**Kick-off: digital hobby servo, standard size**

Our customer is a hobby brand that sells online to builders of model cars, boats and small robots. They want their own standard-size digital servo: one lead in, one turning output with a horn on it. Plan for 100,000 a year.

It has to drop into models that people already own, so these are fixed:
- panel opening 42 × 20.5 mm, entered from above, lead end first; fixings on a 49 × 10 mm pattern, with 4.4 mm holes
- output spline of 25 teeth, 5.9 mm over the tips and 5.5 mm at the roots, with a central 2.6 mm thread-forming screw that the user fits after setting the linkage
- three-wire lead with a keyed 2.54 mm plug, supply in the middle
- 4.8 to 8.4 V supply; command pulses at 50 to 333 Hz

Targets:
- 3.6 kg cm (0.35 N m) stall torque at 6 V, and 0.088 N m sustained
- 60 degrees in 0.15 s or less at 6 V, unloaded
- 120 degrees of commanded travel
- at most 31 mm below the panel face and 22 mm above it, horn included
- at most 40 g with horn, not counting the lead
- pushrod holes of 1.5 mm, at several radii out to at least 14 mm, in four directions
- −10 to 50 °C, IP42

Parcels get thrown and beginners do odd things, so returns matter. The servo must work after a 1 m drop in its retail box. Turning the unpowered horn by hand to the end of its movement must not upset its position sensing. A jammed linkage must not burn it out, on any supply in the range.

Processes and suppliers are open. Please come back with a layout, the loads behind it, and a plain list of what still has to be tested.

# The design

**What the linkage does to the shaft**

The torque is modest, but the side load isn't. I want the first pushrod hole at 7.2 mm, and a jammed rod there pulls with 0.35 / 0.0072 = 49 N, well above the panel. That pull sizes the shaft, its bearings and the case. The other hard case is an 8.4 V supply, on which the same motor pushes much harder than at 6 V.

The opening leaves about 18.3 mm between 1.1 mm walls, and I keep the case no wider above the panel, so every gear wheel has to fit in that.

**Getting 200 : 1 into 18 mm**

I take a brushed, iron-cored motor, 15 mm across and 18 long, wound for 17,500 rpm, 3.4 mN m and 1.2 A at 6 V. The controller never gives it more than a mean of 5.5 V. Allowing 3 % for lead and drag, that leaves 15,560 rpm and 3.0 mN m. If the gears pass 60 %, 0.35 N m needs a reduction of at least 193, and 0.15 s at full speed allows at most 233. I settle on 200.

Three meshes would need 5.85 each. A 12-tooth pinion then drives a 70-tooth wheel, which fits the width only at module 0.25. At so fine a module the last mesh's roots would see over 100 MPa on the face width that I use below, too much for plastic. So there are four meshes: 10:53 and 11:52 at module 0.3, 12:36 at 0.4 and 12:32 at 0.5. Set in a row, their five axes would span 39.8 mm before counting any wheel's radius. I fold them into three columns instead. Gears 1 and 3 share a middle pin, gear 2 stands over the motor, and the output has its own axis. Centres are 9.6 mm, and 11.0 for the last mesh. The columns span 20.6 mm.

The motor stands upright at the end away from the output. Laid along the case it would save 3 mm of height, which I don't need, and it would want a right-angle mesh.

Folding has a price: gear 2's axis is also the motor's, so its pin can't run down into the deck. A hood on the deck bridges the motor pinion and holds the pin's foot, and gear 2 is shaped like a hat to cover it. The gear keeps a bore 5.9 mm long without making the stack taller.

**Teeth and resins**

At stall the last mesh carries 0.35 / 0.008 = 44 N over a 3.7 mm face. I estimate 58 MPa at the roots, against 85 or more for glass-filled resin, damp and at 50 °C. That is also why the motor is held to 5.5 V. At a full 8.4 V, stall would rise to about 0.55 N m and the roots to about 90 MPa.

In no mesh does a resin run against itself. The brass motor pinion drives an acetal gear 1, which turns fast under little load. Gear 2 is PA6-GF30, gear 3 PBT-GF30 and the output gear PA6-GF30. Wheels that pass each other stand 0.5 mm apart, and each column floats 0.2 mm.

**Holding the output**

The upper bearing is a sealed 6 × 10 × 3 in the top case. The lower one, 5 × 9 × 2.5, sits in a collar under the output wheel and turns on a hollow post of the deck. Their centres are 9.55 mm apart. With 49 N at the top of the horn's arms, 9.9 mm above the upper bearing, and 47 N from the teeth, the upper bearing sees at worst 99 + 14 = 113 N and the lower 50 + 33 = 83 N. They are rated 218 and 168 N static.

A plain bush on top would be simpler. At a friction of 0.2 it would eat 113 × 0.003 × 0.2 = 0.07 N m, a fifth of the torque. Letting the potentiometer's own bush be the lower bearing would put about 50 N of side load on a sensor. Here its 3 mm shaft only passes up through the post, which has a 3.2 mm bore, into a socket in the gear.

The outer rings press onto fine crush ribs and the inner rings slide on, so no assembly force goes through the balls.

A lug on the output gear meets two ribs in the top case at about 95 degrees each side of neutral. The potentiometer turns 220 degrees, so the lug always stops first. It also has to, because the lug stands at the height of gear 3's wheel and would run into it further round.

**Case, board and lead**

The case comes in three pieces, parted at 4.2 and 26.6 mm. The middle case carries motor, potentiometer, pins and post on one deck, so a single moulding sets nearly every gear centre. The top case holds the upper bearing, the pins' upper ends and the mounting ears. Both are PA6-GF30. The bottom cover carries no gear load and is ABS. Four 2 × 32 screws go up through the lower two and thread about 5 mm into the top case.

At 100,000 a year the case, the horn and the plastic gears are injection moulded, which asks for draft, even walls (mostly 1.1 mm here) and straight pulls. The motor pinion is turned and hobbed, because 0.47 mm of wall between bore and tooth roots has to stand a press fit. The grommet is moulded EPDM and the label die-cut PET.

One 1 mm board lies under the motor, whose tags solder straight into it. It carries the controller, regulator and bridge. Three looped wires run to the potentiometer, with enough slack to solder by. The lead leaves through a rubber grommet in the end wall, which also grips the board's free end. The nose stands out 1.4 mm, so the case measures 42.1 mm there against an opening of 42. It goes in tilted, lead first, and the nose is soft and sloped for that.

Both seams are stepped by 0.8 mm. At the shaft, the sealed bearing and grease in a gap of under 0.2 mm keep dirt out.

**Putting it together**

Press the pinion onto the motor, then screw the motor into the middle case from above; an index peg stops it going in half a turn round. Press in both pins, then drop on gear 1, gear 2, the output gear and gear 3, in that order because their wheels overlap. Close the top case. From below, push in the potentiometer at mid travel and screw it down, solder the board to the motor tags, and fit the cover and four screws. Label and horn come last. For service, take out the horn's screw and pull off the horn, and the same four screws let the top case lift off, with the train still on its pins.

**Check against the brief**

- Stall torque 0.35 N m: 3.0 mN m × 200 × 0.6 = 0.36 N m. The margin is 3 % and rests on the efficiency, so to be tested.
- Sustained 0.088 N m: a quarter of stall, so about 15 MPa at the last mesh's roots; tooth fatigue and wear, and motor heat, to be tested.
- Speed: not shown yet. At full speed 60 degrees take 0.13 s, but running the 3.5 g rotor up from rest adds 0.02 to 0.03 s by estimate, which uses up the margin. The run-up has to be worked out with the maker's figure for inertia; if the total passes 0.15 s, the motor needs a lighter rotor or more power.
- Travel of 120 degrees: met, with stops about 35 degrees beyond each end.
- Opening and fixings: met, with the body at 40.7 × 20 mm and the tilt described above.
- Spline and plug: met as drawn. The horn's screw has its pilot, 2.2 mm and 7 mm deep, but isn't in the model yet; it must be added as a loose part.
- Supply range and pulses: to be tested, with the board and its firmware.
- Height: met, 27.6 mm below the panel face, screw heads included, and 19.7 mm above it.
- Mass: 32 g budgeted with horn and plug; to be weighed.
- Pushrod holes: met, four on each of four arms, from 7.2 to 16.2 mm.
- −10 to 50 °C and IP42: to be tested. There is no gasket, and cold grease will cost some speed.
- 1 m drop: to be tested.
- Turning by hand: the stops protect the sensor; a hard wrench against them is to be tested.
- Jammed linkage: stall puts about 6 W into the motor, so the controller must switch off. The firmware for that, and for the 5.5 V limit, isn't in the model yet. To be tested.

Three weak spots stay open. Free play at the horn will be about 1.3 degrees by estimate, the sum of four backlashes and the fits; the customer has to say whether that will do. With every tolerance at its limit, tooth contact is only just continuous in the first three meshes, so the centres must be measured on the first mouldings. The foot of gear 2's pin has only about 0.5 mm of wall on the side cut away for gear 1; its stress at stall and in the drop must be worked out before release.

design.py (build123d, millimetres) builds the pieces and their assembly, and ends with product, the parts list, where each made piece names the folder of its shop programs. Its other words: bodies: what moves as one, the first standing still; joins: how the copies of a body hold; joints: a tree, each at 0 in the pose drawn; couples: gears, screws, belts and cables; cables: drawn only; order: each copy with the way it comes from, and how far; show: about six seconds of the product at work; stands: false if it is held, hung or bolted down; mounted: what a wall, door or bench holds; yearly: how many are made in a year; spec: the ratings, loads, sizes and flows of such a product; drives: what moves each axis; tools: tool points with their payload; tolerances: datums, sizes and fits that matter, by piece. Part 1 of 2:

FILE: design.py
"""Standard-size digital hobby servo: plastic gears, two ball bearings, 3.6 kg cm at 6 V, 120 degrees of travel."""
from math import acos, copysign, cos, hypot, pi, prod, radians, sin, tan

from build123d import *


# Heights (..._z) count from the underside of the bottom cover. The case lies along y, with output and lead at +y.

# ---- Case
case_l, case_w, corner_r = 40.7, 20.0, 1.4  # at the lower seam, where the case is widest
wall, rib_t, draft_angle, shut_off = 1.1, 1.0, 0.5, 4  # shut_off: degrees, where steel meets steel in a mould
seam_low_z, seam_high_z, shoulder_z, pad_z = 4.2, 26.6, 34.8, 37.0
seam_gap, edge_r, base_bevel_w, base_bevel_h = 0.1, 0.4, 0.7, 1.2
blend_r, root_r, lead_in = 0.6, 0.3, 0.3  # of inside corners and the mouths of seats
lip_h, skirt_t, lip_play = 0.8, 0.5, 0.1  # both seams are stepped
register_x, register_y, register_grip = 6.0, 16.5, 0.02  # eight ribs on the upper lip press into the top case and centre it
key_y, key_w = 13.0, 3.0  # a tongue in the lower seam lets the cover on one way only
crush, crush_r, crush_play = 0.1, 0.3, 0.04  # seats grip by fine ribs: tight over these and clear between them, on the diameter
narrowing = (seam_high_z - seam_low_z) * tan(radians(draft_angle))  # of each side, from seam to seam
pad_w, pad_end_y, pad_round_r, pad_corner_r, pad_blend_r = 17.6, -13.8, 9.6, 1.0, 3.0
step_r, step_z = 5.8, 36.3  # the round step over gear 2
turret_rings, turret_edge_r, shaft_hole_d = [(13.4, 37.7), (11.6, 38.3)], 0.3, 6.3  # diameter and top of each ring; grease fills the gap round the shaft
label_w, label_l, label_t, label_r, label_y = 15.2, 9.9, 0.1, 0.3, -7.6

# ---- Ears, with the standard servo's mounting pattern of 49 x 10; it goes lead first into an opening of 42 x 20.5
ear_span, ear_w, ear_t, ear_r, ear_tip_r, ear_edge_r = 54.8, 18.2, 2.5, 2.0, 0.35, 0.2
mount_l, mount_w, mount_d, mount_slot = 49.0, 10.0, 4.4, 2.7
ear_rib_w, ear_rib_root, ear_rib_tip = 1.3, 1.5, 0.3

# ---- Screws
screw_x, screw_y, column_r = 7.65, 18.0, 2.15
screw_d, screw_pitch, screw_l, screw_thread_l, screw_shank_d = 2.0, 0.6, 32.0, 12.0, 1.7
head_d, head_h, head_sunk, head_play = 3.4, 1.5, 0.5, 0.2
pilot_d, pilot_spare, passage_d = 1.7, 0.8, 2.1  # the wide pilot suits glass-filled nylon
stand = head_h - head_sunk  # the case stands on its screw heads
corners = [(sx * screw_x, sy * screw_y) for sx in (-1, 1) for sy in (-1, 1)]

# ---- Gear train, motor first: module, teeth of pinion and wheel, their profile shifts and addenda, backlash, wheel's face width
meshes = [(0.3, (10, 53), (0.3, 0.23), (1.0, 0.95), 0.22, 1.0),
          (0.3, (11, 52), (0.55, 0.0), (0.9, 1.2), 0.22, 1.7),
          (0.4, (12, 36), (0.35, -0.3), (1.0, 1.0), 0.15, 2.4),
          (0.5, (12, 32), (0.2, -0.2), (1.0, 1.0), 0.1, 3.7)]
pressure_angle, tip_clearance, tooth_lead_in = 20, 0.3, 0.3  # shifts, addenda, backlash and tip clearance are in modules
PINION, WHEEL = 0, 1
modules, tooth_counts, shifts, addenda, backlashes, face_widths = zip(*meshes)
ratios = [wheel / pinion for pinion, wheel in tooth_counts]
reduction = prod(ratios)  # 200 : 1; teeth and pins run in silicone grease
output_y, last_centres, idler_centres = 10.35, 11.0, 9.6
middle_y = output_y - last_centres
motor_y = middle_y - idler_centres
deck_z, deck_t, thrust_h, thrust_d = 23.2, 1.1, 0.3, 3.2
under_deck_z, mid_deck_z = deck_z - deck_t, deck_z - deck_t / 2
gear_gap, end_play = 0.5, 0.2  # between wheels that pass, and of each gear along its axis: 0.3 is left however they float
gear1_z, gear1_gate_r, gate_track_w, gate_track_h = deck_z + thrust_h, 2.2, 1.4, 0.25  # a track in the deck clears gear 1's gate marks
gear2_z, gear2_hollow_r, gear2_hollow_h, gear2_wall = gear1_z + face_widths[0] + gear_gap, 3.6, 4.1, 1.1
gear3_z, gear3_dish, gear3_dish_radii = gear2_z + face_widths[1] + gear_gap, 1.0, (4.0, 5.4)
gear1_h, gears_top_z = gear3_z - gear1_z, gear3_z + face_widths[3] + gear_gap + face_widths[2]
gear1_room_r = modules[0] * (tooth_counts[0][WHEEL] / 2 + addenda[0][WHEEL] + shifts[0][WHEEL]) + 0.2
middle_pin_d, middle_pin_l, short_pin_d, short_pin_l, pin_top_z = 1.5, 16.0, 1.2, 10.0, 35.9
seat_grip, socket_play, pin_play = 0.01, 0.03, 0.03  # a pin is pressed lightly into the deck, and slides into the top case and its gears
socket_floor, pin_chamfer, bush_play = 0.9, 0.15, 0.02  # bush_play: inside the bought units
hood_r, hood_ceiling_z, hood_boss_d, hood_top_z = 3.15, 25.2, 3.4, 27.9  # bridges the motor pinion and holds the short pin
deck_rib_h, under_rib_h = 1.3, 1.8  # round the lower bearing's post, on and under the deck

# ---- Output shaft and its bearings (bore, outside, width)
upper_bearing, lower_bearing = (6, 10, 3), (5, 9, 2.5)  # MR106-2RS and MR95: rated 218 and 168 N static, and loaded with 113 and 83 N at stall
ball_count, bearing_chamfer, seal_t, seat_ribs = 9, 0.1, 0.2, 6
journal_l, journal_play = 2.8, 0.03  # the outer rings are pressed in and the inner ones slide on, so no press goes through the balls
upper_bearing_z, lower_bearing_z, output_z = gears_top_z + gear_gap, gear2_z, gear3_z
shoulder_d, plinth_d, plinth_foot_d, post_bore, relief_h, upper_relief_d, lower_relief_d = 6.6, 5.9, 8.0, 3.2, 0.2, 8.4, 7.6
post_top_z = lower_bearing_z + lower_bearing[2] - bearing_chamfer
collar_d, output_groove_radii, output_groove_h = 11.8, (4.0, 6.0), 1.7
spline_teeth, spline_root_d, spline_tip_d, spline_z, shaft_top_z = 25, 5.5, 5.9, 39.5, 43.0
spline_ribs, horn_pilot_d, horn_pilot_l = 5, 2.2, 7.0  # pilot for a 2.6 thread-forming screw
lug_w, lug_r, stop_angle = 2.6, 7.0, 95  # hard stops, well outside the travel
stop_r, stop_t, stop_back, stop_z = 5.3, 1.6, 3.2, 32.0
travel, pose = 120, -2.5
rated_torque, stall_torque = 0.088, 0.35  # N m, on 6 V

# ---- Horn
horn_hub_z, horn_hub_d, horn_z, horn_t = 40.1, 8.4, 43.1, 2.6
horn_hole_d, horn_hole_first, horn_hole_pitch, horn_holes, horn_arms = 1.5, 7.2, 3.0, 4, 4
horn_tip_r, horn_root_w, horn_flare = 1.95, 7.5, 13.5  # an arm widens by the flare on each side, then runs parallel
horn_knee_r, horn_blend_r = 10.0, 2.0
horn_reach = horn_hole_first + (horn_holes - 1) * horn_hole_pitch
rim_d, rim_bore = 7.5, 5.9
rim_h, rim_depth, groove_d, groove_depth, horn_screw_d = 0.6, 1.2, 9.5, 0.7, 3.1  # no screw is fitted until the linkage is set

# ---- Motor
motor_d, motor_l, motor_boss_d, motor_boss_h, motor_rear_d, motor_rear_h = 15.0, 18.0, 4.5, 1.0, 4.0, 0.8
motor_shaft_d, motor_screw_x, motor_screw_hole, motor_tap_l = 1.5, 5.0, 1.8, 2.5
motor_screw_d, motor_screw_pitch, motor_screw_l, motor_screw_head = 1.6, 0.35, 3.0, (3.2, 1.3)  # ISO 7045 M1.6 x 3
motor_volts, motor_rpm, held_volts, losses = 6, 17500, 5.5, 0.03  # held_volts: the highest mean that the controller gives it
output_rpm = motor_rpm * held_volts / motor_volts * (1 - losses) / reduction
tag_x, tag_w, tag_t, tag_l = 5.4, 1.3, 0.3, 2.0
armature_d, armature_l, commutator_d, can_end_t, air_gap = 10.4, 11.0, 3.2, 2.8, 0.3
pinion_z, pinion_h, pinion_bore = 23.3, 1.6, motor_shaft_d  # pressed onto the shaft's knurl
knurl_d, knurl_groove_r, knurl_ridges = 1.6, 0.08, 16
cradle_play, cradle_w, cradle_h = 0.15, 11.0, 8.0
index_d, index_r, index_h = 1.5, 5.3, 1.4  # an index hole in the can's face takes a peg of the deck, so the poles can't be swapped
motor_hole_d = motor_boss_d - seat_grip  # a light press, which centres the pinion
hood_ceiling_d = motor_hole_d - 2 * (hood_ceiling_z - deck_z) * tan(radians(shut_off))

# ---- Potentiometer
pot_w, pot_h, pot_top_z, pot_collar_d, pot_collar_h = 10.0, 4.5, 20.1, 4.0, 1.5
pot_shaft_d, pot_flat, pot_flat_z, pot_tip_z = 3.0, 2.3, 29.9, 33.5
pot_rib_x, pot_rib_l, pot_grip, pot_funnel_d = 0.7, 2.4, 0.06, 3.6  # the gear's socket grips it lightly, by three ribs
pot_lug_t, pot_lug_w, pot_lug_reach, pot_screw_l = 1.6, 6.0, 7.2, 6.0
pot_tag_pitch, pot_tag_y, pot_tag_w, pot_tag_l = 2.0, 3.0, 0.8, 2.5
pot_z = pot_top_z - pot_h

# ---- Board
board_t, board_w, board_ends, board_notch_r, board_corner_r = 1.0, 17.0, (-18.7, 17.6), 2.4, 0.5
board_top_z = under_deck_z - motor_l
board_z = board_top_z - board_t
board_boss_hole, tag_hole, lead_hole, pot_wire_hole = 4.6, 1.7, 0.9, 0.7
lead_pad_y, pot_pad_y, pad_pitch = 14.6, 11.2, 2.0
ledge_x, ledge_t, ledge_ys, board_play = 7.8, 1.3, (-13.5, 6.0), 0.25

# ---- Lead
wire_d, wire_pitch, pot_wire_d = 1.2, 1.25, 0.7
pot_wire_bend_r, pot_loop_y = 2.1, 4.0  # slack to solder the board by
notch_w, notch_h = 5.8, 3.0
grommet_flange, grommet_flange_t, grommet_r = 1.3, 1.5, 0.5  # inside the wall
nose_l, nose_angle, nose_flare = 1.4, 20, 0.2  # outside it, sloping down to the lead
jaw_l, jaw_t, jaw_gap, jaw_parting = 1.4, 1.0, 0.8, 5.0  # the grommet's jaws grip the board's free end on each side of the lead
grommet_squeeze, grommet_slot = 0.2, 1.05  # oversize all round and tight on the lead, so the rubber is squeezed by 22 %
lead_z = seam_low_z + notch_h / 2
plug_l, plug_w, plug_t, plug_pitch, plug_key = 14.0, 7.9, 2.7, 2.54, 0.7  # JR-type servo plug
plug_entry, plug_mouth, plug_window = 1.8, 0.8, (3.5, 1.2, 0.6)
lead_bend_y, lead_bend_r, lead_sag, plug_y = 32.0, 7.5, 2.5, 7.0

LOW, CENTRE = (Align.CENTER, Align.CENTER, Align.MIN), (0, 0)


# ---------------------------------------------------------------- features that the pieces share
def level(z):
    return Plane.XY.offset(z)


def top_edges(builder):
    return builder.faces().filter_by(Plane.XY).sort_by(Axis.Z)[-1].outer_wire().edges()


def edges_at(builder, z):
    return builder.edges().filter_by(Plane.XY).filter_by_position(Axis.Z, z - 0.001, z + 0.001)


def circle_at(builder, z, d):
    return edges_at(builder, z).filter_by(GeomType.CIRCLE).filter_by(lambda edge: abs(2 * edge.radius - d) < 0.25)


def cone(at, z0, d0, z1, d1, mode=Mode.ADD):
    """A round feature about the upright through `at`, d0 across at height z0 and d1 at z1."""
    (low, d_low), (high, d_high) = sorted([(z0, d0), (z1, d1)])
    with Locations((*at, low)):
        if d_low == d_high:
            Cylinder(d_low / 2, high - low, align=LOW, mode=mode)
        else:
            Cone(d_low / 2, d_high / 2, high - low, align=LOW, mode=mode)


def boss(at, d, root_z, tip_z, angle=draft_angle, mode=Mode.ADD):
    """A drafted post, d across at its tip."""
    cone(at, tip_z, d, root_z, d + 2 * abs(tip_z - root_z) * tan(radians(angle)), mode)


def bore(at, d, mouth_z, floor_z, chamfer_by=0.0, angle=0.0):
    """A hole, d across at its floor, with a lead-in at its mouth."""
    boss(at, d, mouth_z, floor_z, angle, Mode.SUBTRACT)
    if chamfer_by:
        inward = chamfer_by if floor_z > mouth_z else -chamfer_by
        cone(at, mouth_z, d + 2 * chamfer_by, mouth_z + 2 * inward, d - 2 * chamfer_by, Mode.SUBTRACT)


def around(at, d, count):
    """Places spaced evenly on a circle, the first on +x."""
    return [(at[0] + x, at[1] + y) for x, y in (polar(d / 2, 2 * pi * k / count) for k in range(count))]


def crush_ribs(places, root_z, tip_z):
    """Round ribs, all but sunk in a seat's wall. They taper toward tip_z, where the mating part comes on."""
    knee_z = tip_z + copysign(lead_in, root_z - tip_z)
    for at in places:
        cone(at, root_z, 2 * crush_r, knee_z, 2 * crush_r)
        cone(at, knee_z, 2 * crush_r, tip_z, crush_r / 2)


def ring_seat(at, d, mouth_z, floor_z):
    """A bore for an outer ring that is d across, which rests on a narrow land along each rib."""
    bore(at, d + crush_play, mouth_z, floor_z, lead_in)
    crush_ribs(around(at, d - 2 * crush + 2 * crush_r, seat_ribs), floor_z, mouth_z + copysign(lead_in, floor_z - mouth_z))
    bore(at, d - crush, mouth_z, floor_z)


def drafted(outline, z0, z1, end_r=0.0, mode=Mode.ADD):
    """Extrudes an outline from height z0 to z1. It narrows on the way by the draft, and its far edges are rounded to end_r."""
    for face in outline.faces():
        with BuildPart(mode=Mode.PRIVATE) as prism:
            extrude(level(z0) * face, z1 - z0, dir=(0, 0, 1))
            draft(prism.faces().filter_by(Plane.XY, reverse=True), Plane((0, 0, z0), z_dir=(0, 0, z1 - z0)), draft_angle)
            if end_r:
                fillet(edges_at(prism, z1), end_r)
        add(prism.part, mode=mode)


def case_outline(inset):
    """The case's section, drawn in by `inset` from that of the lower seam."""
    with BuildSketch() as section:
        RectangleRounded(case_w - 2 * inset, case_l - 2 * inset, max(corner_r - inset, blend_r))
    return section.sketch


def corner_blocks(r):
    """Four blocks that fill the case's corners and are rounded to r about the screws."""
    with BuildSketch() as blocks:
        with GridLocations(2 * (screw_x + r), 2 * (screw_y + r), 2, 2):
            RectangleRounded(4 * r, 4 * r, r)
    return blocks.sketch


def room_outline(inset):
    """The room between the walls and the four screw columns."""
    with BuildSketch() as room:
        Rectangle(case_w - 2 * inset, case_l - 2 * inset)
        add(corner_blocks(column_r), mode=Mode.SUBTRACT)
        fillet([v for v in room.vertices() if abs(v.X) > case_w / 2 - inset - 0.01 or abs(v.Y) > case_l / 2 - inset - 0.01], blend_r)
    return room.sketch


def pad_outline(inset):
    """The keyhole of the raised pad: a circle round the output and a panel for the label."""
    with BuildSketch() as pad:
        with Locations((0, pad_end_y + inset)):
            Rectangle(pad_w - 2 * inset, output_y - pad_end_y - inset, align=(Align.CENTER, Align.MIN))
        with Locations((0, output_y)):
            Circle(pad_round_r - inset)
        fillet(pad.vertices().group_by(Axis.Y)[0], max(pad_corner_r - inset, blend_r))
        fillet([v for v in pad.vertices() if 0 < v.Y < output_y - 1], pad_blend_r)
    return pad.sketch


def ledge_outline(ys):
    """Ribs on both side walls that hold the board's edges."""
    reach = case_w / 2 - wall / 2 - ledge_x
    with BuildSketch() as ledges:
        with Locations(*[(0, y) for y in ys]):
            with GridLocations(2 * ledge_x + reach, 0, 2, 1):
                Rectangle(reach, ledge_t)
    return ledges.sketch


def post_ribs_outline():
    """Three ribs from the lower bearing's post to the walls."""
    with BuildSketch() as ribs:
        with Locations((0, output_y)):
            Rectangle(case_w - 2 * wall, rib_t)
            Rectangle(rib_t, case_l / 2 - wall - output_y, align=(Align.CENTER, Align.MIN))
    return ribs.sketch


def notch_outline(grown=0.0):
    """The lead's notch in the end wall, standing on the lower seam, and `grown` all round."""
    with BuildSketch() as notch:
        with Locations((0, notch_h / 2)):
            Trapezoid(notch_w + 2 * grown, notch_h + 2 * grown, 90 - shut_off)
        fillet(notch.vertices().group_by(Axis.Y)[-1], grommet_r + grown)
    return notch.sketch


def key_outline(grown=0.0):
    """The tongue that fills a gap in the bottom cover's lip."""
    with BuildSketch() as key:
        with Locations((case_w / 2 - wall - grown, key_y)):
            Rectangle(wall + grown, key_w + 2 * grown, align=(Align.MIN, Align.CENTER))
    return key.sketch


def polar(r, angle):
    return r * cos(angle), r * sin(angle)


def gear_outline(mesh, member):
    """Involute teeth with rounded roots, the first on +x, of a mesh's PINION or WHEEL."""
    module, teeth, moved = modules[mesh], tooth_counts[mesh][member], shifts[mesh][member]
    addendum, dedendum = addenda[mesh][member], addenda[mesh][1 - member] + tip_clearance
    pressure, pitch_r = radians(pressure_angle), module * teeth / 2
    base, tip, root = pitch_r * cos(pressure), pitch_r + module * (addendum + moved), pitch_r - module * (dedendum - moved)
    foot = max(base, root + 0.2 * module)
    thickness = module * (pi / 2 + 2 * moved * tan(pressure) - backlashes[mesh] / 2)

    def half_angle(r):
        slope = acos(base / r)
        return thickness / (2 * pitch_r) + tan(pressure) - pressure - tan(slope) + slope

    flank, step = (foot, (foot + tip) / 2, tip), 2 * pi / teeth
    with BuildSketch() as outline:
        with BuildLine():
            for centre in (k * step for k in range(teeth)):
                rising = [polar(r, centre - half_angle(r)) for r in flank]
                falling = [polar(r, centre + half_angle(r)) for r in reversed(flank)]
                ThreePointArc(*rising)
                Line(rising[-1], falling[0])
                ThreePointArc(*falling)
                ThreePointArc(falling[-1], polar(root, centre + step / 2), polar(foot, centre + step - half_angle(foot)))
        make_face()
    return outline.sketch


def moulded_pinion(mesh, root_z, end_z):
    """A pinion on its wheel; the teeth are chamfered at the free end, where they slide into mesh."""
    end_d = modules[mesh] * (tooth_counts[mesh][PINION] + 2 * (addenda[mesh][PINION] + shifts[mesh][PINION])) - 2 * tooth_lead_in
    with BuildPart(mode=Mode.PRIVATE) as pinion:
        extrude(level(root_z) * gear_outline(mesh, PINION), end_z - root_z, dir=(0, 0, 1))
        cone(CENTRE, end_z, end_d, root_z, end_d + 2 * abs(end_z - root_z), Mode.INTERSECT)
    add(pinion.part)


def spline_outline(play=0.0):
    """The 25 serrations, with a small land on each tip and in each root."""
    step = 2 * pi / spline_teeth
    tooth = [(spline_root_d, -0.4), (spline_tip_d, -0.1), (spline_tip_d, 0.1), (spline_root_d, 0.4)]
    with BuildSketch() as outline:
        Polygon(*[polar((d + play) / 2, (k + part) * step) for k in range(spline_teeth) for d, part in tooth], align=None)
    return outline.sketch


def ring_outline(radii):
    with BuildSketch() as ring:
        Circle(radii[1])
        Circle(radii[0], mode=Mode.SUBTRACT)
    return ring.sketch


def flatted_outline(play=0.0):
    """The D of the potentiometer's shaft, its flat toward -y."""
    with BuildSketch() as outline:
        Circle((pot_shaft_d + play) / 2)
        with Locations((0, (pot_shaft_d - play) / 2 - pot_flat)):
            Rectangle(pot_shaft_d, pot_shaft_d, align=(Align.CENTER, Align.MAX), mode=Mode.SUBTRACT)
    return outline.sketch


# ---------------------------------------------------------------- case
def make_top_case():
    output, seat_z = (0, output_y), upper_bearing_z + upper_bearing[2]
    rebate_z, socket_z = seam_high_z + lip_h, gears_top_z + end_play
    with BuildPart() as case:
        # Skin: body, raised pad, round step and turret
        drafted(case_outline(narrowing), seam_high_z, shoulder_z, edge_r)
        drafted(pad_outline(0), shoulder_z - wall, pad_z, edge_r)
        with BuildPart() as step:
            boss((0, motor_y), 2 * step_r, shoulder_z, step_z)
            fillet(top_edges(step), edge_r)
        for d, top_z in turret_rings:
            boss(output, d, pad_z, top_z)
            fillet(top_edges(case), turret_edge_r)
        fillet(circle_at(case, pad_z, turret_rings[0][0]), root_r)

        # Ears with four open holes, and a rib on each
        with BuildSketch(mode=Mode.PRIVATE) as ears:
            RectangleRounded(ear_w, ear_span, ear_r)
            with GridLocations(mount_w, mount_l, 2, 2):
                Circle(mount_d / 2, mode=Mode.SUBTRACT)
            with GridLocations(mount_w, ear_span, 2, 2):
                Rectangle(mount_slot, mount_d, mode=Mode.SUBTRACT)
            fillet([v for v in ears.vertices() if abs(abs(abs(v.X) - mount_w / 2) - mount_slot / 2) < 0.01], ear_tip_r)
        drafted(ears.sketch, seam_high_z, seam_high_z + ear_t, ear_edge_r)
        with BuildPart() as ribs:
            with BuildSketch(Plane.YZ):
                with Locations((0, seam_high_z + ear_t)):
                    tip, root = ear_span / 2 - lip_play, case_l / 2 - wall
                    side = [(tip, -wall), (tip, ear_rib_tip), (root, ear_rib_root)]
                    Polygon(*side, *[(-y, z) for y, z in reversed(side)], align=None)
            extrude(amount=ear_rib_w / 2, both=True)
            fillet(ribs.edges().filter_by(Plane.YZ).filter_by_position(Axis.Z, seam_high_z + ear_t, pad_z), ear_edge_r)

        # Gear room, with the rebate for the middle case's lip
        extrude(level(seam_high_z) * case_outline(narrowing + skirt_t), lip_h, mode=Mode.SUBTRACT)
        drafted(room_outline(narrowing + wall), rebate_z, shoulder_z - wall, root_r, Mode.SUBTRACT)
        drafted(pad_outline(wall), shoulder_z - wall - root_r, pad_z - wall, root_r, Mode.SUBTRACT)
        bore((0, motor_y), 2 * (step_r - wall), shoulder_z - wall, step_z - wall, angle=draft_angle)

        # Bearing seat and pin sockets, tied by a rib
        boss(output, upper_bearing[1] + 2 * wall, pad_z - wall, upper_bearing_z)
        with Locations((0, pad_end_y + wall / 2, socket_z + rib_t)):
            Box(rib_t, output_y - pad_end_y, pad_z - wall - socket_z - rib_t, align=(Align.CENTER, Align.MIN, Align.MIN))
        ring_seat(output, upper_bearing[1], upper_bearing_z, seat_z)
        bore(output, upper_relief_d, seat_z, seat_z + relief_h)
        bore(output, shaft_hole_d, seat_z, turret_rings[-1][1])
        for y, d in ((middle_y, middle_pin_d), (motor_y, short_pin_d)):
            boss((0, y), thrust_d, pad_z - wall, socket_z)
            bore((0, y), d + socket_play, socket_z, pin_top_z + end_play, lead_in)

        # Two buttressed ribs that stop the output gear's lug
        with BuildSketch(mode=Mode.PRIVATE) as stops:
            for hand in (-1, 1):
                with Locations(Pos(output) * Rot(0, 0, hand * stop_angle)):
                    for back, out in ((stop_t, case_w / 2 - stop_r), (stop_back, stop_t)):
                        with Locations((-hand * (lug_w + back) / 2, stop_r)):
                            Rectangle(back, out, align=(Align.CENTER, Align.MIN))
            add(case_outline(narrowing + wall - root_r), mode=Mode.INTERSECT)
        drafted(stops.sketch, pad_z - wall, stop_z)

        for corner in corners:
            bore(corner, pilot_d, rebate_z, head_sunk + screw_l + pilot_spare, lead_in, draft_angle)
    return case.part


def make_middle_case():
    output, middle, motor = (0, output_y), (0, middle_y), (0, motor_y)
    foot_z, rebate_z, lip_z = seam_low_z + seam_gap, seam_low_z + lip_h, seam_high_z + lip_h
    lug_z, pin_boss_z = pot_z + pot_lug_t, pin_top_z - middle_pin_l - socket_floor
    register = narrowing + skirt_t - register_grip + crush_r
    with BuildPart() as case:
        # Walls, the lip on top and the rebate below; the deck parts the gears from motor and board
        drafted(case_outline(0), foot_z, seam_high_z - seam_gap)
        extrude(level(deck_z) * case_outline(narrowing + skirt_t + lip_play), lip_z - deck_z)
        extrude(level(foot_z) * case_outline(skirt_t), rebate_z - foot_z, mode=Mode.SUBTRACT)
        drafted(room_outline(wall), rebate_z, under_deck_z, root_r, Mode.SUBTRACT)
        drafted(room_outline(narrowing + wall), lip_z, deck_z, root_r, Mode.SUBTRACT)
        for x, y in ((case_w / 2 - register, register_y), (register_x, case_l / 2 - register)):
            crush_ribs([(sx * x, sy * y) for sx in (-1, 1) for sy in (-1, 1)], seam_high_z - seam_gap, lip_z)

        # On the deck: the hood over the pinion, and the lower bearing's post with its ribs
        with BuildPart():
            boss(motor, 2 * hood_r, deck_z, hood_ceiling_z + wall)
            boss(motor, hood_boss_d, hood_ceiling_z + wall, hood_top_z)
            boss(output, plinth_d, deck_z, lower_bearing_z)
            cone(output, deck_z, plinth_foot_d, deck_z + deck_rib_h, plinth_d - lead_in)
            extrude(level(deck_z) * post_ribs_outline(), deck_rib_h)
            cone(middle, deck_z, 2 * gear1_room_r - 0.05, gears_top_z, 2 * gear1_room_r + 0.15, Mode.SUBTRACT)
        bore(middle, 2 * gear1_gate_r + gate_track_w, deck_z, deck_z - gate_track_h)
        boss(middle, thrust_d, deck_z - gate_track_h, gear1_z)
        with BuildPart() as journal:
            cone(output, deck_z, lower_bearing[0] - journal_play, post_top_z, lower_bearing[0] - journal_play)
            chamfer(top_edges(journal), lead_in)

        # Under the deck: motor cradle and peg, pin boss, the potentiometer's seat and screw boss, and the post's ribs
        with BuildPart():
            boss(motor, motor_d + 2 * (cradle_play + wall), under_deck_z, under_deck_z - cradle_h)
            with BuildSketch(mode=Mode.PRIVATE) as cradle:
                with Locations(motor):
                    Rectangle(cradle_w, motor_d, align=(Align.CENTER, Align.MIN))
            drafted(cradle.sketch, under_deck_z, under_deck_z - cradle_h, mode=Mode.INTERSECT)
            bore(motor, motor_d + 2 * cradle_play, under_deck_z - cradle_h, under_deck_z, lead_in, draft_angle)
        with BuildPart() as peg:
            boss((0, motor_y - index_r), index_d - lip_play, under_deck_z, under_deck_z - index_h)
            chamfer(edges_at(peg, under_deck_z - index_h), lead_in)
        boss(middle, thrust_d, under_deck_z, pin_boss_z)
        boss((0, output_y - pot_lug_reach), 2 * screw_d, under_deck_z, lug_z)
        boss(output, pot_collar_d + 2 * wall, under_deck_z, pot_top_z)
        extrude(level(under_deck_z) * post_ribs_outline(), -under_rib_h)
        with Locations((0, middle_y, under_deck_z - under_rib_h)):
            Box(rib_t, output_y - middle_y, under_rib_h, align=(Align.CENTER, Align.MIN, Align.MIN))
        with Locations((0, middle_y, pin_boss_z)):
            Box(2 * rib_t, output_y - pot_lug_reach - middle_y, under_deck_z - pin_boss_z, align=(Align.CENTER, Align.MIN, Align.MIN))

        # A rib on each side wall keeps the board down; its foot clears the cover's lip
        drafted(ledge_outline(ledge_ys[1:]), under_deck_z, board_top_z + board_play)
        extrude(level(foot_z) * (case_outline(skirt_t) - case_outline(wall + 2 * lip_play)), rebate_z - foot_z, mode=Mode.SUBTRACT)

        # The key in the rebate
        extrude(level(foot_z) * (key_outline() & case_outline(skirt_t / 2)), rebate_z - foot_z)

        # Holes
        bore(motor, motor_hole_d, under_deck_z, deck_z, lead_in)
        bore(motor, hood_ceiling_d, deck_z, hood_ceiling_z, angle=shut_off)
        for hand in (-1, 1):
            bore((hand * motor_screw_x, motor_y), motor_screw_hole, deck_z, under_deck_z)
        bore(motor, short_pin_d - seat_grip, hood_top_z, pin_top_z - short_pin_l, pin_chamfer)
        bore(middle, middle_pin_d - seat_grip, gear1_z, pin_top_z - middle_pin_l, lead_in)
        bore(output, pot_collar_d + lip_play, pot_top_z, under_deck_z, lead_in)
        bore(output, post_bore, under_deck_z, post_top_z, angle=draft_angle)
        bore((0, output_y - pot_lug_reach), pilot_d, lug_z, pot_z + pot_screw_l + pilot_spare, lead_in, draft_angle)
        for corner in corners:
            bore(corner, passage_d, rebate_z, mid_deck_z, angle=draft_angle)
            bore(corner, passage_d, lip_z, mid_deck_z, angle=draft_angle)
        extrude(Plane.XZ.offset(-case_l / 2 - wall) * Pos(0, seam_low_z) * notch_outline(), 3 * wall, mode=Mode.SUBTRACT)
    return case.part


def make_bottom_cover():
    lip_z = seam_low_z + lip_h
    with BuildPart() as cover:
        # A tray with bevelled edges, its corners let in for the screw heads
        drafted(case_outline(0), seam_low_z, 0)
        chamfer(edges_at(cover, 0), base_bevel_w, base_bevel_h, reference=cover.faces().sort_by(Axis.Z)[0])
        extrude(corner_blocks(head_d / 2 + head_play), head_sunk, mode=Mode.SUBTRACT)

        # Lip, room, and four ledges for the board
        extrude(level(seam_low_z) * case_outline(skirt_t + lip_play), lip_h)
        drafted(room_outline(wall), lip_z, wall, root_r, Mode.SUBTRACT)
        drafted(ledge_outline(ledge_ys), wall, board_z - board_play)

        # The lip gives way to the grommet and to the middle case's key
        with Locations((0, case_l / 2, seam_low_z)):
            Box(notch_w, 3 * wall, lip_h, align=LOW, mode=Mode.SUBTRACT)
        extrude(level(seam_low_z) * key_outline(2 * lip_play), lip_h, mode=Mode.SUBTRACT)
        for corner in corners:
            bore(corner, passage_d + lip_play, head_sunk, lip_z, angle=draft_angle)
    return cover.part


def make_label():
    with BuildPart() as label:
        with BuildSketch():
            RectangleRounded(label_w, label_l, label_r)
        extrude(amount=label_t)
    return label.part


def make_grommet():
    """Its neck lies in the end wall, from y = -wall to 0; z = 0 is the lower seam, where the cover pinches it."""
    neck_l, flange_w = wall + lip_play, notch_w + 2 * grommet_flange
    back, board_mid = neck_l + grommet_flange_t, board_z + board_t / 2 - seam_low_z
    jaws_h = jaw_gap + 2 * jaw_t
    with BuildPart() as grommet:
        # Nose, neck and flange
        extrude(Plane.XZ * notch_outline(grommet_squeeze), -nose_l, taper=nose_angle)
        extrude(Plane.XZ * notch_outline(grommet_squeeze), neck_l)
        with BuildSketch(Plane.XZ.offset(neck_l)):
            with Locations((0, board_mid - jaws_h / 2)):
                RectangleRounded(flange_w, notch_h + grommet_flange - board_mid + jaws_h / 2, grommet_r, align=(Align.CENTER, Align.MIN))
        extrude(amount=grommet_flange_t)

        # Jaws for the board, with a lead-in; the upper one is parted for the lead
        with BuildSketch(Plane.XZ.offset(back)):
            with Locations((0, board_mid)):
                RectangleRounded(flange_w, jaws_h, grommet_r)
                Rectangle(flange_w, jaw_gap, mode=Mode.SUBTRACT)
                Rectangle(jaw_parting, jaws_h, align=(Align.CENTER, Align.MIN), mode=Mode.SUBTRACT)
        extrude(amount=jaw_l)
        tips = grommet.edges().filter_by(Axis.X).group_by(Axis.Y)[0]
        chamfer(tips.filter_by_position(Axis.Z, board_mid - jaw_gap, board_mid + jaw_gap), lead_in)

        # The lead's slot, flared where the lead is threaded in
        with BuildSketch(Plane.XZ.offset(-nose_l)):
            with Locations((0, notch_h / 2)):
                SlotCenterToCenter(2 * wire_pitch, grommet_slot)
        extrude(amount=nose_l + back, mode=Mode.SUBTRACT)
        chamfer(grommet.faces().sort_by(Axis.Y)[-1].inner_wires()[0].edges(), nose_flare)
    return grommet.part


# ---------------------------------------------------------------- gears and horn; z = 0 is the foot of the lowest teeth
def make_motor_pinion():
    with BuildPart() as pinion:
        extrude(gear_outline(0, PINION), pinion_h)
        bore(CENTRE, pinion_bore, 0, pinion_h, pin_chamfer)
    return pinion.part


def make_gear_1():
    with BuildPart() as gear:
        extrude(gear_outline(0, WHEEL), face_widths[0])
        moulded_pinion(1, face_widths[0], gear1_h)
        bore(CENTRE, middle_pin_d + pin_play, 0, gear1_h, lead_in)
    return gear.part


def make_gear_2():
    """A hat: the hollow crown covers the deck's hood, and a hub inside it carries the bore down toward the wheel."""
    hub_z, crown_h, height = hood_top_z - gear2_z, gear2_hollow_h + gear2_wall, gears_top_z - gear2_z
    with BuildPart() as gear:
        extrude(gear_outline(1, WHEEL), face_widths[1])
        boss(CENTRE, 2 * (gear2_hollow_r + gear2_wall), face_widths[1], crown_h, 2 * draft_angle)
        fillet(top_edges(gear), gear2_wall)
        fillet(circle_at(gear, face_widths[1], 2 * (gear2_hollow_r + gear2_wall)), edge_r)
        moulded_pinion(2, crown_h, height)
        bore(CENTRE, 2 * gear2_hollow_r, 0, gear2_hollow_h, angle=2 * draft_angle)
        boss(CENTRE, thrust_d, gear2_hollow_h, hub_z, 2 * draft_angle)
        fillet(edges_at(gear, gear2_hollow_h), edge_r)
        bore(CENTRE, short_pin_d + pin_play, hub_z, height, lead_in)
    return gear.part


def make_gear_3():
    height = gears_top_z - gear3_z
    wheel_z = height - face_widths[2]
    with BuildPart() as gear:
        extrude(level(wheel_z) * gear_outline(2, WHEEL), face_widths[2])
        drafted(ring_outline(gear3_dish_radii), wheel_z, wheel_z + gear3_dish, blend_r, Mode.SUBTRACT)
        moulded_pinion(3, wheel_z, 0)
        bore(CENTRE, middle_pin_d + pin_play, 0, height, lead_in)
    return gear.part


def make_output_gear():
    """Wheel, stop lug, bearing journal and spline in one; at neutral the lug points to +y."""
    foot, shoulder, spline, top = (z - output_z for z in (lower_bearing_z, upper_bearing_z - end_play, spline_z, shaft_top_z))
    pocket, funnel, socket = foot + lower_bearing[2], pot_flat_z - output_z, pot_tip_z + 2 * end_play - output_z
    flat_rib_y, round_rib_y = (pot_shaft_d + pot_grip) / 2 - pot_flat - crush_r, (pot_shaft_d - pot_grip) / 2 + crush_r
    web, journal_d = face_widths[3] - output_groove_h, upper_bearing[0] - journal_play
    with BuildPart() as gear:
        extrude(gear_outline(3, WHEEL), face_widths[3])
        drafted(ring_outline(output_groove_radii), face_widths[3], web, edge_r, Mode.SUBTRACT)
        with BuildSketch(mode=Mode.PRIVATE) as lug:
            Rectangle(lug_w, lug_r, align=(Align.CENTER, Align.MIN))
            Circle(lug_r, mode=Mode.INTERSECT)
        drafted(lug.sketch, web, gears_top_z - output_z)
        boss(CENTRE, shoulder_d, face_widths[3], shoulder)
        cone(CENTRE, shoulder, journal_d, shoulder + journal_l, journal_d)
        cone(CENTRE, shoulder + journal_l, journal_d, spline, spline_tip_d + crush_play / 2)
        with BuildPart():
            drafted(spline_outline(crush_play / 4), spline, top)
            cone(CENTRE, top, spline_root_d - lead_in, spline, spline_root_d - lead_in + 2 * (top - spline), Mode.INTERSECT)
        bore(CENTRE, horn_pilot_d, top, top - horn_pilot_l, lead_in, draft_angle)

        # Underneath: a collar that holds the lower bearing mostly below the teeth, and a funnel into the potentiometer's socket
        boss(CENTRE, collar_d, 0, foot)
        fillet(circle_at(gear, 0, collar_d), root_r)
        ring_seat(CENTRE, lower_bearing[1], foot, pocket)
        bore(CENTRE, lower_relief_d, pocket, pocket + relief_h)
        bore(CENTRE, pot_funnel_d, pocket + relief_h, funnel, lead_in, draft_angle)
        cone(CENTRE, funnel, pot_funnel_d, funnel + pot_funnel_d / 3, pot_funnel_d / 3, Mode.SUBTRACT)
        extrude(level(funnel) * flatted_outline(crush_play), socket - funnel, mode=Mode.SUBTRACT)
        crush_ribs([(-pot_rib_x, flat_rib_y), (pot_rib_x, flat_rib_y), (0, round_rib_y)], socket, socket - pot_rib_l)
    return gear.part


def make_horn():
    under, flare = horn_z - horn_hub_z, radians(horn_flare)
    top = under + horn_t
    tip = (horn_reach + horn_tip_r * sin(flare), horn_tip_r * cos(flare))
    knee = (tip[0] - (horn_root_w / 2 - tip[1]) / tan(flare), horn_root_w / 2)
    side = [(0, knee[1]), knee, tip]
    with BuildPart() as horn:
        with BuildSketch(mode=Mode.PRIVATE) as arms:
            with PolarLocations(0, horn_arms):
                Polygon(*[(x, -y) for x, y in side], *reversed(side), align=None)
            with PolarLocations(horn_reach, horn_arms):
                Circle(horn_tip_r)
            fillet([v for v in arms.vertices() if abs(hypot(v.X, v.Y) - hypot(*knee)) < 0.01], horn_knee_r)
            fillet([v for v in arms.vertices() if hypot(v.X, v.Y) < horn_hole_first], horn_blend_r)
        drafted(arms.sketch, under, top, edge_r)
        boss(CENTRE, horn_hub_d, under, 0, 2 * draft_angle)
        fillet(circle_at(horn, under, horn_hub_d), blend_r)

        # The rim for a screw's head stands in a shallow groove
        bore(CENTRE, groove_d, top, top - groove_depth, angle=2 * draft_angle)
        boss(CENTRE, rim_d, top - groove_depth, top + rim_h, 2 * draft_angle)
        bore(CENTRE, rim_bore, top + rim_h, top + rim_h - rim_depth, angle=2 * draft_angle)
        fillet(edges_at(horn, top + rim_h), rim_h / 3)
        fillet(edges_at(horn, top - groove_depth) + edges_at(horn, top + rim_h - rim_depth), root_r)
        with BuildSketch():
            Circle(horn_screw_d / 2)
            for hole in range(horn_holes):
                with PolarLocations(horn_hole_first + hole * horn_hole_pitch, horn_arms):
                    Circle(horn_hole_d / 2)
        extrude(amount=top, mode=Mode.SUBTRACT)

        # Socket for the 25T servo spline, with a rib in every fifth groove
        extrude(spline_outline(crush_play), shaft_top_z - horn_hub_z, mode=Mode.SUBTRACT)
        cone(CENTRE, 0, spline_tip_d + lead_in, 2 * lead_in, spline_tip_d - 3 * lead_in, Mode.SUBTRACT)
        crush_ribs(around(CENTRE, spline_tip_d - crush + 2 * crush_r, spline_ribs), shaft_top_z - horn_hub_z, lead_in)
    return horn.part


# ---------------------------------------------------------------- board
lead_pads = [(k * pad_pitch, lead_pad_y) for k in (-1, 0, 1)]  # signal, supply, ground
pot_pads = [(k * pad_pitch, pot_pad_y) for k in (-1, 0, 1)]  # 3.3 V, wiper, ground
motor_pads = [(k * tag_x, motor_y) for k in (-1, 1)]


def board_outline():
    with BuildSketch() as outline:
        with Locations((0, board_ends[0])):
            Rectangle(board_w, board_ends[1] - board_ends[0], align=(Align.CENTER, Align.MIN))
        add(corner_blocks(board_notch_r), mode=Mode.SUBTRACT)
        fillet([v for v in outline.vertices() if abs(v.X) > board_w / 2 - 0.01 or v.Y < board_ends[0] + 0.01], board_corner_r)
        with Locations((0, motor_y)):
            Circle(board_boss_hole / 2, mode=Mode.SUBTRACT)
    return outline.sketch


def make_control_board():
    with BuildPart() as board:
        extrude(board_outline(), board_t)
        for pads, d in ((lead_pads, lead_hole), (pot_pads, pot_wire_hole), (motor_pads, tag_hole)):
            with Locations(*pads):
                Hole(d / 2)
    return board.part


# ---------------------------------------------------------------- bought parts
def make_motor():
    """The can with magnets, brushes and tags; its front face is z = 0."""
    with BuildPart() as can:
        cone(CENTRE, -motor_l, motor_d, 0, motor_d)
        fillet(top_edges(can), edge_r)
        cone(CENTRE, 0, motor_boss_d, motor_boss_h, motor_boss_d)
        chamfer(top_edges(can), pin_chamfer)
        cone(CENTRE, -motor_l, motor_rear_d, -motor_l - motor_rear_h, motor_rear_d)
        with Locations(*[(x, 0, -motor_l - tag_l) for x, _ in motor_pads]):
            Box(tag_t, tag_w, tag_l, align=LOW)
        for hand in (-1, 1):
            bore((hand * motor_screw_x, 0), motor_screw_d, 0, -motor_tap_l)
        bore((0, -index_r), index_d, 0, -motor_tap_l)
        cone(CENTRE, -can_end_t, armature_d + 2 * air_gap, wall - motor_l, armature_d + 2 * air_gap, Mode.SUBTRACT)
        bore(CENTRE, motor_shaft_d + bush_play, motor_boss_h, -motor_l)
    return can.part


def make_motor_rotor():
    """Knurled shaft, three-pole armature and commutator."""
    armature_z, seat_z = -can_end_t - air_gap - armature_l, pinion_z - under_deck_z
    with BuildPart() as rotor:
        with BuildSketch(level(armature_z)):
            Circle(armature_d / 2)
            with PolarLocations(armature_d / 2, 3):
                Rectangle(armature_d / 2, wall, mode=Mode.SUBTRACT)
        extrude(amount=armature_l)
        cone(CENTRE, armature_z, commutator_d, wall + air_gap - motor_l, commutator_d)
        cone(CENTRE, -motor_l, motor_shaft_d, seat_z + pinion_h, motor_shaft_d)
        chamfer(top_edges(rotor), pin_chamfer)
        cone(CENTRE, seat_z, knurl_d, seat_z + pinion_h - lead_in, knurl_d)
        with BuildSketch(level(seat_z)):
            with PolarLocations(knurl_d / 2, knurl_ridges):
                Circle(knurl_groove_r)
        extrude(amount=pinion_h, mode=Mode.SUBTRACT)
    return rotor.part


def make_potentiometer():
    """The housing with its collar, screw lug and three tags; its underside is z = 0."""
    with BuildPart() as pot:
        with BuildSketch():
            RectangleRounded(pot_w, pot_w, corner_r)
        extrude(amount=pot_h)
        with BuildSketch():
            with Locations((0, -pot_lug_reach / 2)):
                SlotCenterToCenter(pot_lug_reach, pot_lug_w, rotation=90)
        extrude(amount=pot_lug_t)
        bore((0, -pot_lug_reach), passage_d + lip_play, 0, pot_lug_t)
        cone(CENTRE, pot_h, pot_collar_d, pot_h + pot_collar_h, pot_collar_d)
        with Locations(*[(k * pot_tag_pitch, pot_tag_y, -pot_tag_l) for k in (-1, 0, 1)]):
            Box(pot_tag_w, tag_t, pot_tag_l, align=LOW)
        bore(CENTRE, pot_shaft_d + bush_play, pot_h + pot_collar_h, pot_lug_t)
    return pot.part


def make_potentiometer_shaft():
    with BuildPart() as shaft:
        cone(CENTRE, pot_lug_t, pot_shaft_d, pot_flat_z - pot_z, pot_shaft_d)
        extrude(level(pot_flat_z - pot_z) * flatted_outline(), pot_tip_z - pot_flat_z)
        chamfer(top_edges(shaft), lead_in)
    return shaft.part


def make_bearing_ring(size, outer, seals=False):
    """One ring of a miniature ball bearing; balls, cage and seals are drawn with the outer ring."""
    inside, outside, width = size
    section = (outside - inside) / 2
    ring_t, ball_d, track_r = 0.28 * section, 0.6 * section, (inside + outside) / 4
    with BuildPart() as ring:
        radii = (outside / 2 - ring_t, outside / 2) if outer else (inside / 2, inside / 2 + ring_t)
        extrude(ring_outline(radii), width)
        chamfer(ring.edges().filter_by(GeomType.CIRCLE).group_by(SortBy.RADIUS)[-1 if outer else 0], bearing_chamfer)
        with Locations((0, 0, width / 2)):
            if outer:
                Torus(track_r, ball_d / 5)
                with PolarLocations(track_r, ball_count):
                    Sphere(ball_d / 2)
            else:
                Torus(track_r, (ball_d + bush_play) / 2, mode=Mode.SUBTRACT)
        if seals:
            for z in (bearing_chamfer, width - bearing_chamfer - seal_t):
                extrude(level(z) * ring_outline((inside / 2 + ring_t + bush_play, radii[0])), seal_t)
    return ring.part


def make_pin(d, length):
    with BuildPart() as pin:
        Cylinder(d / 2, length, align=LOW)
        chamfer(pin.edges().filter_by(GeomType.CIRCLE), pin_chamfer)
    return pin.part


def make_screw(d, length, head, thread_l=None):
    """A pan head screw with a cross recess; above a part thread the shank is thinner."""
    across, high = head
    thread_z = (thread_l or length) - length
    with BuildPart() as screw:
        Cylinder(across / 2, high, align=LOW)
        fillet(top_edges(screw), high / 2)
        with BuildPart(mode=Mode.SUBTRACT):
            with BuildSketch(level(high / 4)):
                Rectangle(d, d / 4)
                Rectangle(d / 4, d)
            extrude(amount=high)
            cone(CENTRE, high / 4, d / 3, high, d, Mode.INTERSECT)
        if thread_l:
            cone(CENTRE, 0, screw_shank_d, thread_z, screw_shank_d)
        cone(CENTRE, thread_z, d, -length, d)
        chamfer(screw.faces().sort_by(Axis.Z)[0].edges(), d / 8)
    return screw.part


def make_plug():
    """It lies flat along x; the wires enter at x = 0, and two bevelled edges key it."""
    with BuildPart() as plug:
        Box(plug_l, plug_w, plug_t, align=(Align.MIN, Align.CENTER, Align.MIN))
        chamfer(plug.edges().filter_by(Axis.X).group_by(Axis.Z)[0], plug_key)
        for x, depth, side in ((0, 2 * wire_d, plug_entry), (plug_l, -plug_l / 2, plug_mouth)):
            with BuildSketch(Plane.YZ.offset(x)):
                with Locations(*[(k * plug_pitch, plug_t / 2) for k in (-1, 0, 1)]):
                    Rectangle(side, side)
            extrude(amount=depth, mode=Mode.SUBTRACT)
        with Locations(*[(0.6 * plug_l, k * plug_pitch, plug_t) for k in (-1, 0, 1)]):
            Box(*plug_window, mode=Mode.SUBTRACT)
    return plug.part


# ---------------------------------------------------------------- where things stand
def meshed(wheel_angle, toward_pinion, mesh):
    """The angle at which a mesh's pinion fits its wheel; toward_pinion is the bearing from the wheel's axis."""
    return toward_pinion + 180 - (180 - tooth_counts[mesh][WHEEL] * (toward_pinion - wheel_angle)) / tooth_counts[mesh][PINION]


gear3_angle = meshed(pose, -90, 3)
gear2_angle = meshed(gear3_angle, -90, 2)
gear1_angle = meshed(gear2_angle, 90, 1)
pinion_angle = meshed(gear1_angle, -90, 0)


def spot(x, y, z):
    """A point of the product from its height in the case."""
    return [x, y, stand + z]


def place(y, z, angle=0, x=0):
    return Location(spot(x, y, z), (0, 0, angle))

HEAD_DOWN = Rot(180, 0, 0)

if __name__ == "__main__":
    case_screw = make_screw(screw_d, screw_l, (head_d, head_h), screw_thread_l)
    motor_screw = make_screw(motor_screw_d, motor_screw_l, motor_screw_head)
    assembly = Compound(children=[
        place(0, 0) * make_middle_case(),  # Middle case-1
        place(0, 0) * make_top_case(),  # Top case-1
        place(0, 0) * make_bottom_cover(),  # Bottom cover-1
        *[place(y, head_sunk, x=x) * HEAD_DOWN * case_screw for x, y in corners],  # Case screw
        place(label_y, pad_z) * make_label(),  # Label-1
        place(output_y, horn_hub_z, pose) * make_horn(),  # Horn-1
        place(output_y, output_z, pose) * make_output_gear(),  # Output gear-1
        place(middle_y, gear3_z, gear3_angle) * make_gear_3(),  # Gear 3-1
        place(motor_y, gear2_z, gear2_angle) * make_gear_2(),  # Gear 2-1
        place(middle_y, gear1_z, gear1_angle) * make_gear_1(),  # Gear 1-1
        place(motor_y, pinion_z, pinion_angle) * make_motor_pinion(),  # Motor pinion-1
        place(middle_y, pin_top_z - middle_pin_l) * make_pin(middle_pin_d, middle_pin_l),  # Middle pin-1
        place(motor_y, pin_top_z - short_pin_l) * make_pin(short_pin_d, short_pin_l),  # Short pin-1
        place(output_y, upper_bearing_z) * make_bearing_ring(upper_bearing, False),  # Upper bearing inner ring-1
        place(output_y, upper_bearing_z) * make_bearing_ring(upper_bearing, True, seals=True),  # Upper bearing outer ring-1
        place(output_y, lower_bearing_z) * make_bearing_ring(lower_bearing, False),  # Lower bearing inner ring-1
        place(output_y, lower_bearing_z) * make_bearing_ring(lower_bearing, True),  # Lower bearing outer ring-1
        place(motor_y, under_deck_z) * make_motor(),  # Motor-1
        place(motor_y, under_deck_z) * make_motor_rotor(),  # Motor rotor-1
        *[place(motor_y, deck_z, x=hand * motor_screw_x) * motor_screw for hand in (-1, 1)],  # Motor screw
        place(output_y, pot_z) * make_potentiometer(),  # Potentiometer-1
        place(output_y, pot_z, pose) * make_potentiometer_shaft(),  # Potentiometer shaft-1
        place(output_y - pot_lug_reach, pot_z) * HEAD_DOWN * make_screw(screw_d, pot_screw_l, (head_d, head_h)),  # Potentiometer screw-1
        place(0, board_z) * make_control_board(),  # Control board-1
        place(case_l / 2, seam_low_z) * make_grommet(),  # Grommet-1
        Location((2 * lead_bend_r, plug_y, 0), (0, 0, -90)) * make_plug(),  # Plug-1
    ])


# ---------------------------------------------------------------- the product
UP, DOWN, ALONG, BACK, ACROSS = [0, 0, 1], [0, 0, -1], [0, 1, 0], [0, -1, 0], [1, 0, 0]


def lead_wire(k, colour):
    """One core of the ribbon, from its pad through the grommet to the plug; k counts from the middle core."""
    x, back_x = k * wire_pitch, 2 * lead_bend_r
    return {"d": wire_d, "finish": colour, "through": [
        ["case", spot(*lead_pads[k + 1], board_top_z + wire_d / 2), ALONG],
        ["case", spot(x, case_l / 2 - wall - lip_play - grommet_flange_t, lead_z), ALONG],
        ["case", spot(x, case_l / 2 + nose_l, lead_z), ALONG],
        ["case", spot(x, lead_bend_y, lead_z - lead_sag), ALONG],
        ["case", spot(lead_bend_r, lead_bend_y + lead_bend_r - x, lead_z - lead_sag), ACROSS],
        ["case", spot(back_x - x, lead_bend_y, lead_z - lead_sag), BACK],
        ["case", [back_x - x, plug_y + lead_bend_r, plug_t / 2], BACK],
        ["case", [back_x - k * plug_pitch, plug_y - wire_d, plug_t / 2], BACK]]}


def sensor_wire(k, colour):
    """From a tag of the potentiometer, in a loop toward the motor, down to its pad."""
    x, tag_y, tag_z, r = k * pot_tag_pitch, output_y + pot_tag_y, pot_z - pot_tag_l, pot_wire_bend_r
    upper_z, lower_z = tag_z - r, tag_z - 3 * r
    return {"d": pot_wire_d, "finish": colour, "through": [
        ["case", spot(x, tag_y, tag_z), DOWN],
        ["case", spot(x, tag_y - r, upper_z), BACK],
        ["case", spot(x, pot_loop_y, upper_z), BACK],
        ["case", spot(x, pot_loop_y - r, upper_z - r), DOWN],
        ["case", spot(x, pot_loop_y, lower_z), ALONG],
        ["case", spot(x, pot_pad_y - r, lower_z), ALONG],
        ["case", spot(*pot_pads[k + 1], board_top_z), DOWN]]}


def horn_hole(r):
    """The mouth of a hole in the arm that points along +x."""
    x, y = polar(r, radians(pose))
    return spot(x, output_y + y, horn_z + horn_t)


def male_thread(d, pitch, length, thread_l):
    return [{"male": True, "d": d, "pitch": pitch, "from": [0, 0, thread_l - length], "to": [0, 0, -length]}]


def put(*copies, way=UP, by=20):
    return {"put": list(copies), "from": way, "travel": by}


def hinge(name, y, z, **more):
    return {"name": name, "type": "hinge", "on": "case", "moves": name, "at": spot(0, y, z), "axis": UP, **more}


def thrust_faces(faces):
    """Faces (y of their axis, height) that set the gears' end play."""
    return [{"at": [0, y - thrust_d / 2 + edge_r, z], "place": FACE_PLACE} for y, z in faces]


def held_true(faces, *rounds):
    """A case's seats for the gear train (y, height, diameter, band). The datums are the upper seam and the first two seats."""
    seam = [0, case_l / 2 - wall, seam_high_z + lip_h]
    skins = [[0, y + d / 2, z] for y, z, d, _ in rounds]
    sized = [{"at": [0, y, z], "d": d, "size": band} for y, z, d, band in rounds]
    return {"datums": [seam, *skins[:2]], "features": sized[:1] + [seat | {"position": SEAT_POSITION} for seat in sized[1:]] + thrust_faces(faces)}


def held_to_size(*rounds):
    """Bores and journals on a gear's axis (height, diameter, band)."""
    return {"features": [{"at": [0, 0, z], "d": d, "size": band} for z, d, band in rounds]}


def idler(pin_d, foot, top):
    """An idle gear's bore, and its height from the face that it stands on."""
    bored = held_to_size((foot + wall, pin_d + pin_play, GEAR_BORE))["features"]
    return {"datums": [thrust_faces([(0, foot)])[0]["at"]], "features": bored + thrust_faces([(0, top)])}


# Bands on a diameter, under and over. With all of them at their limits, each mesh keeps a contact ratio over 1.
RIBBED, JOURNAL, PILOT_FIT = [-0.05, 0.05], [-0.05, 0.03], [-0.055, 0.02]
PIN_SEAT, PIN_SOCKET, GEAR_BORE = [-0.035, 0.03], [-0.025, 0.04], [-0.015, 0.05]
SEAT_POSITION, FACE_PLACE = 0.13, 0.07  # a seat's zone from the middle pin, and a thrust face's height
MOTOR = f"brushed DC motor 15 x 18, {motor_volts} V, {motor_rpm} rpm, 3.4 mN m and 1.2 A at stall, knurled shaft, index hole"
POT = "rotary potentiometer 10 mm, 5k linear, 220 degrees, flatted shaft, screw lug"
UPPER, LOWER = "sealed ball bearing MR106-2RS, 6 x 10 x 3", "ball bearing MR95, 5 x 9 x 2.5"
CASE = "#3a3f46 plastic"

product = {
    "name": "Digital hobby servo, standard size",
    "yearly": 100000,
    "pieces": {
        "Top case": {"folder": "top_case", "material": "PA6-GF30", "finish": CASE},
        "Middle case": {"folder": "middle_case", "material": "PA6-GF30", "finish": CASE},
        "Bottom cover": {"folder": "bottom_cover", "material": "ABS", "finish": CASE},
        "Horn": {"folder": "horn", "material": "PA6-GF30", "finish": CASE},
        # At stall the last three gears bear 45 to 58 MPa at the roots; damp and at 50 C their resins hold 85 and more
        "Output gear": {"folder": "output_gear", "material": "PA6-GF30", "finish": "white plastic"},
        "Gear 3": {"folder": "gear_3", "material": "PBT-GF30", "finish": "black plastic"},
        "Gear 2": {"folder": "gear_2", "material": "PA6-GF30", "finish": "white plastic"},
        "Gear 1": {"folder": "gear_1", "material": "acetal (POM)", "finish": "white plastic"},
        "Motor pinion": {"folder": "motor_pinion", "material": "brass C360", "finish": "brass"},
        "Control board": {"folder": "control_board", "material": "FR4", "finish": "green plastic"},
        "Grommet": {"folder": "grommet", "material": "rubber EPDM", "finish": "black rubber"},
        "Label": {"folder": "label", "material": "PET", "finish": "white plastic"},
        # The motor's end cap, which lies on the board and insulates the tags, is plastic
        "Motor": {"bought": MOTOR, "material": "steel", "finish": "zinc steel", "grams": 7.0, "threads": [
            {"male": False, "d": motor_screw_d, "pitch": motor_screw_pitch, "from": [x, 0, 0], "to": [x, 0, -motor_tap_l]} for x in (-motor_screw_x, motor_screw_x)]},
        "Motor rotor": {"bought": MOTOR, "material": "steel", "finish": "steel", "grams": 3.5},
        "Potentiometer": {"bought": POT, "material": "PBT-GF30", "finish": "black plastic", "grams": 0.9},
        "Potentiometer shaft": {"bought": POT, "material": "acetal (POM)", "finish": "black plastic", "grams": 0.2},
        "Upper bearing inner ring": {"bought": UPPER, "material": "bearing steel 100Cr6", "finish": "steel", "grams": 0.2},
        "Upper bearing outer ring": {"bought": UPPER, "material": "bearing steel 100Cr6", "finish": "steel", "grams": 0.5},
        "Lower bearing inner ring": {"bought": LOWER, "material": "bearing steel 100Cr6", "finish": "steel", "grams": 0.2},
        "Lower bearing outer ring": {"bought": LOWER, "material": "bearing steel 100Cr6", "finish": "steel", "grams": 0.3},
        "Middle pin": {"bought": "hardened and ground steel pin 1.5 x 16", "material": "bearing steel 100Cr6", "finish": "steel"},
        "Short pin": {"bought": "hardened and ground steel pin 1.2 x 10", "material": "bearing steel 100Cr6", "finish": "steel"},
        "Case screw": {"bought": "thread-forming pan head screw 2 x 32, part threaded", "material": "steel", "finish": "blackened steel",
                       "threads": male_thread(screw_d, -screw_pitch, screw_l, screw_thread_l)},
        "Potentiometer screw": {"bought": "thread-forming pan head screw 2 x 6", "material": "steel", "finish": "blackened steel",
                                "threads": male_thread(screw_d, -screw_pitch, pot_screw_l, pot_screw_l)},
        "Motor screw": {"bought": "pan head screw M1.6 x 3 to ISO 7045, with a nylon locking patch", "material": "steel", "finish": "zinc steel",
                        "threads": male_thread(motor_screw_d, motor_screw_pitch, motor_screw_l, motor_screw_l)},
        "Plug": {"bought": "servo lead with JR-type plug, 3 contacts at 2.54, 3 A", "material": "PA6", "finish": "black plastic", "grams": 0.5},
    },
    "bodies": {
        "case": ["Middle case-1"],
        "output": ["Output gear-1", "Horn-1", "Upper bearing inner ring-1", "Lower bearing outer ring-1", "Potentiometer shaft-1"],
        "gear 3": ["Gear 3-1"],
        "gear 2": ["Gear 2-1"],
        "gear 1": ["Gear 1-1"],
        "rotor": ["Motor rotor-1", "Motor pinion-1"],
    },
    # Bearings and pins are also shut in between shoulders, with end_play.
    "joins": [
        ["Horn-1", "Output gear-1", "press"],  # pushed on by hand; in use a screw holds it too
        ["Lower bearing outer ring-1", "Output gear-1", "press"],
        ["Upper bearing outer ring-1", "Top case-1", "press"],
        ["Middle pin-1", "Middle case-1", "press"],
        ["Short pin-1", "Middle case-1", "press"],
        ["Potentiometer shaft-1", "Output gear-1", "press"],
        ["Motor pinion-1", "Motor rotor-1", "press"],
        ["Control board-1", "Motor-1", "solder"],
        ["Control board-1", "Grommet-1", "clamp"],
        ["Label-1", "Top case-1", "glue"],  # self-adhesive
    ],
    "joints": [
        hinge("output", output_y, upper_bearing_z, range=[-travel / 2 - pose, travel / 2 - pose]),  # the controller's; the lug stops at stop_angle
        hinge("gear 3", middle_y, gear3_z),
        hinge("gear 2", motor_y, gears_top_z),
        hinge("gear 1", middle_y, gear1_z),
        hinge("rotor", motor_y, under_deck_z),
    ],
    "couples": [
        {"follows": "gear 3", "drive": "output", "ratio": -ratios[3], "between": ["Gear 3-1", "Output gear-1"]},
        {"follows": "gear 2", "drive": "gear 3", "ratio": -ratios[2], "between": ["Gear 2-1", "Gear 3-1"]},
        {"follows": "gear 1", "drive": "gear 2", "ratio": -ratios[1], "between": ["Gear 1-1", "Gear 2-1"]},
        {"follows": "rotor", "drive": "gear 1", "ratio": -ratios[0], "between": ["Motor pinion-1", "Gear 1-1"]},
    ],
    # The train passes 60 % of the torque, and lead and drag take 3 %: 0.32 N m at stall and 0.15 s for 60 degrees on 4.8 V.
    # On a higher supply the controller holds the motor to a mean of 5.5 V: 0.36 N m and 0.13 s.
    "drives": [{"joint": "output", "by": ["Motor-1", "Motor rotor-1"], "rated": rated_torque, "peak": stall_torque, "speed": round(360 * output_rpm / 60), "brake": False}],
    "tools": [{"on": "Horn-1", "at": horn_hole(horn_reach), "payload_kg": 0.55}],
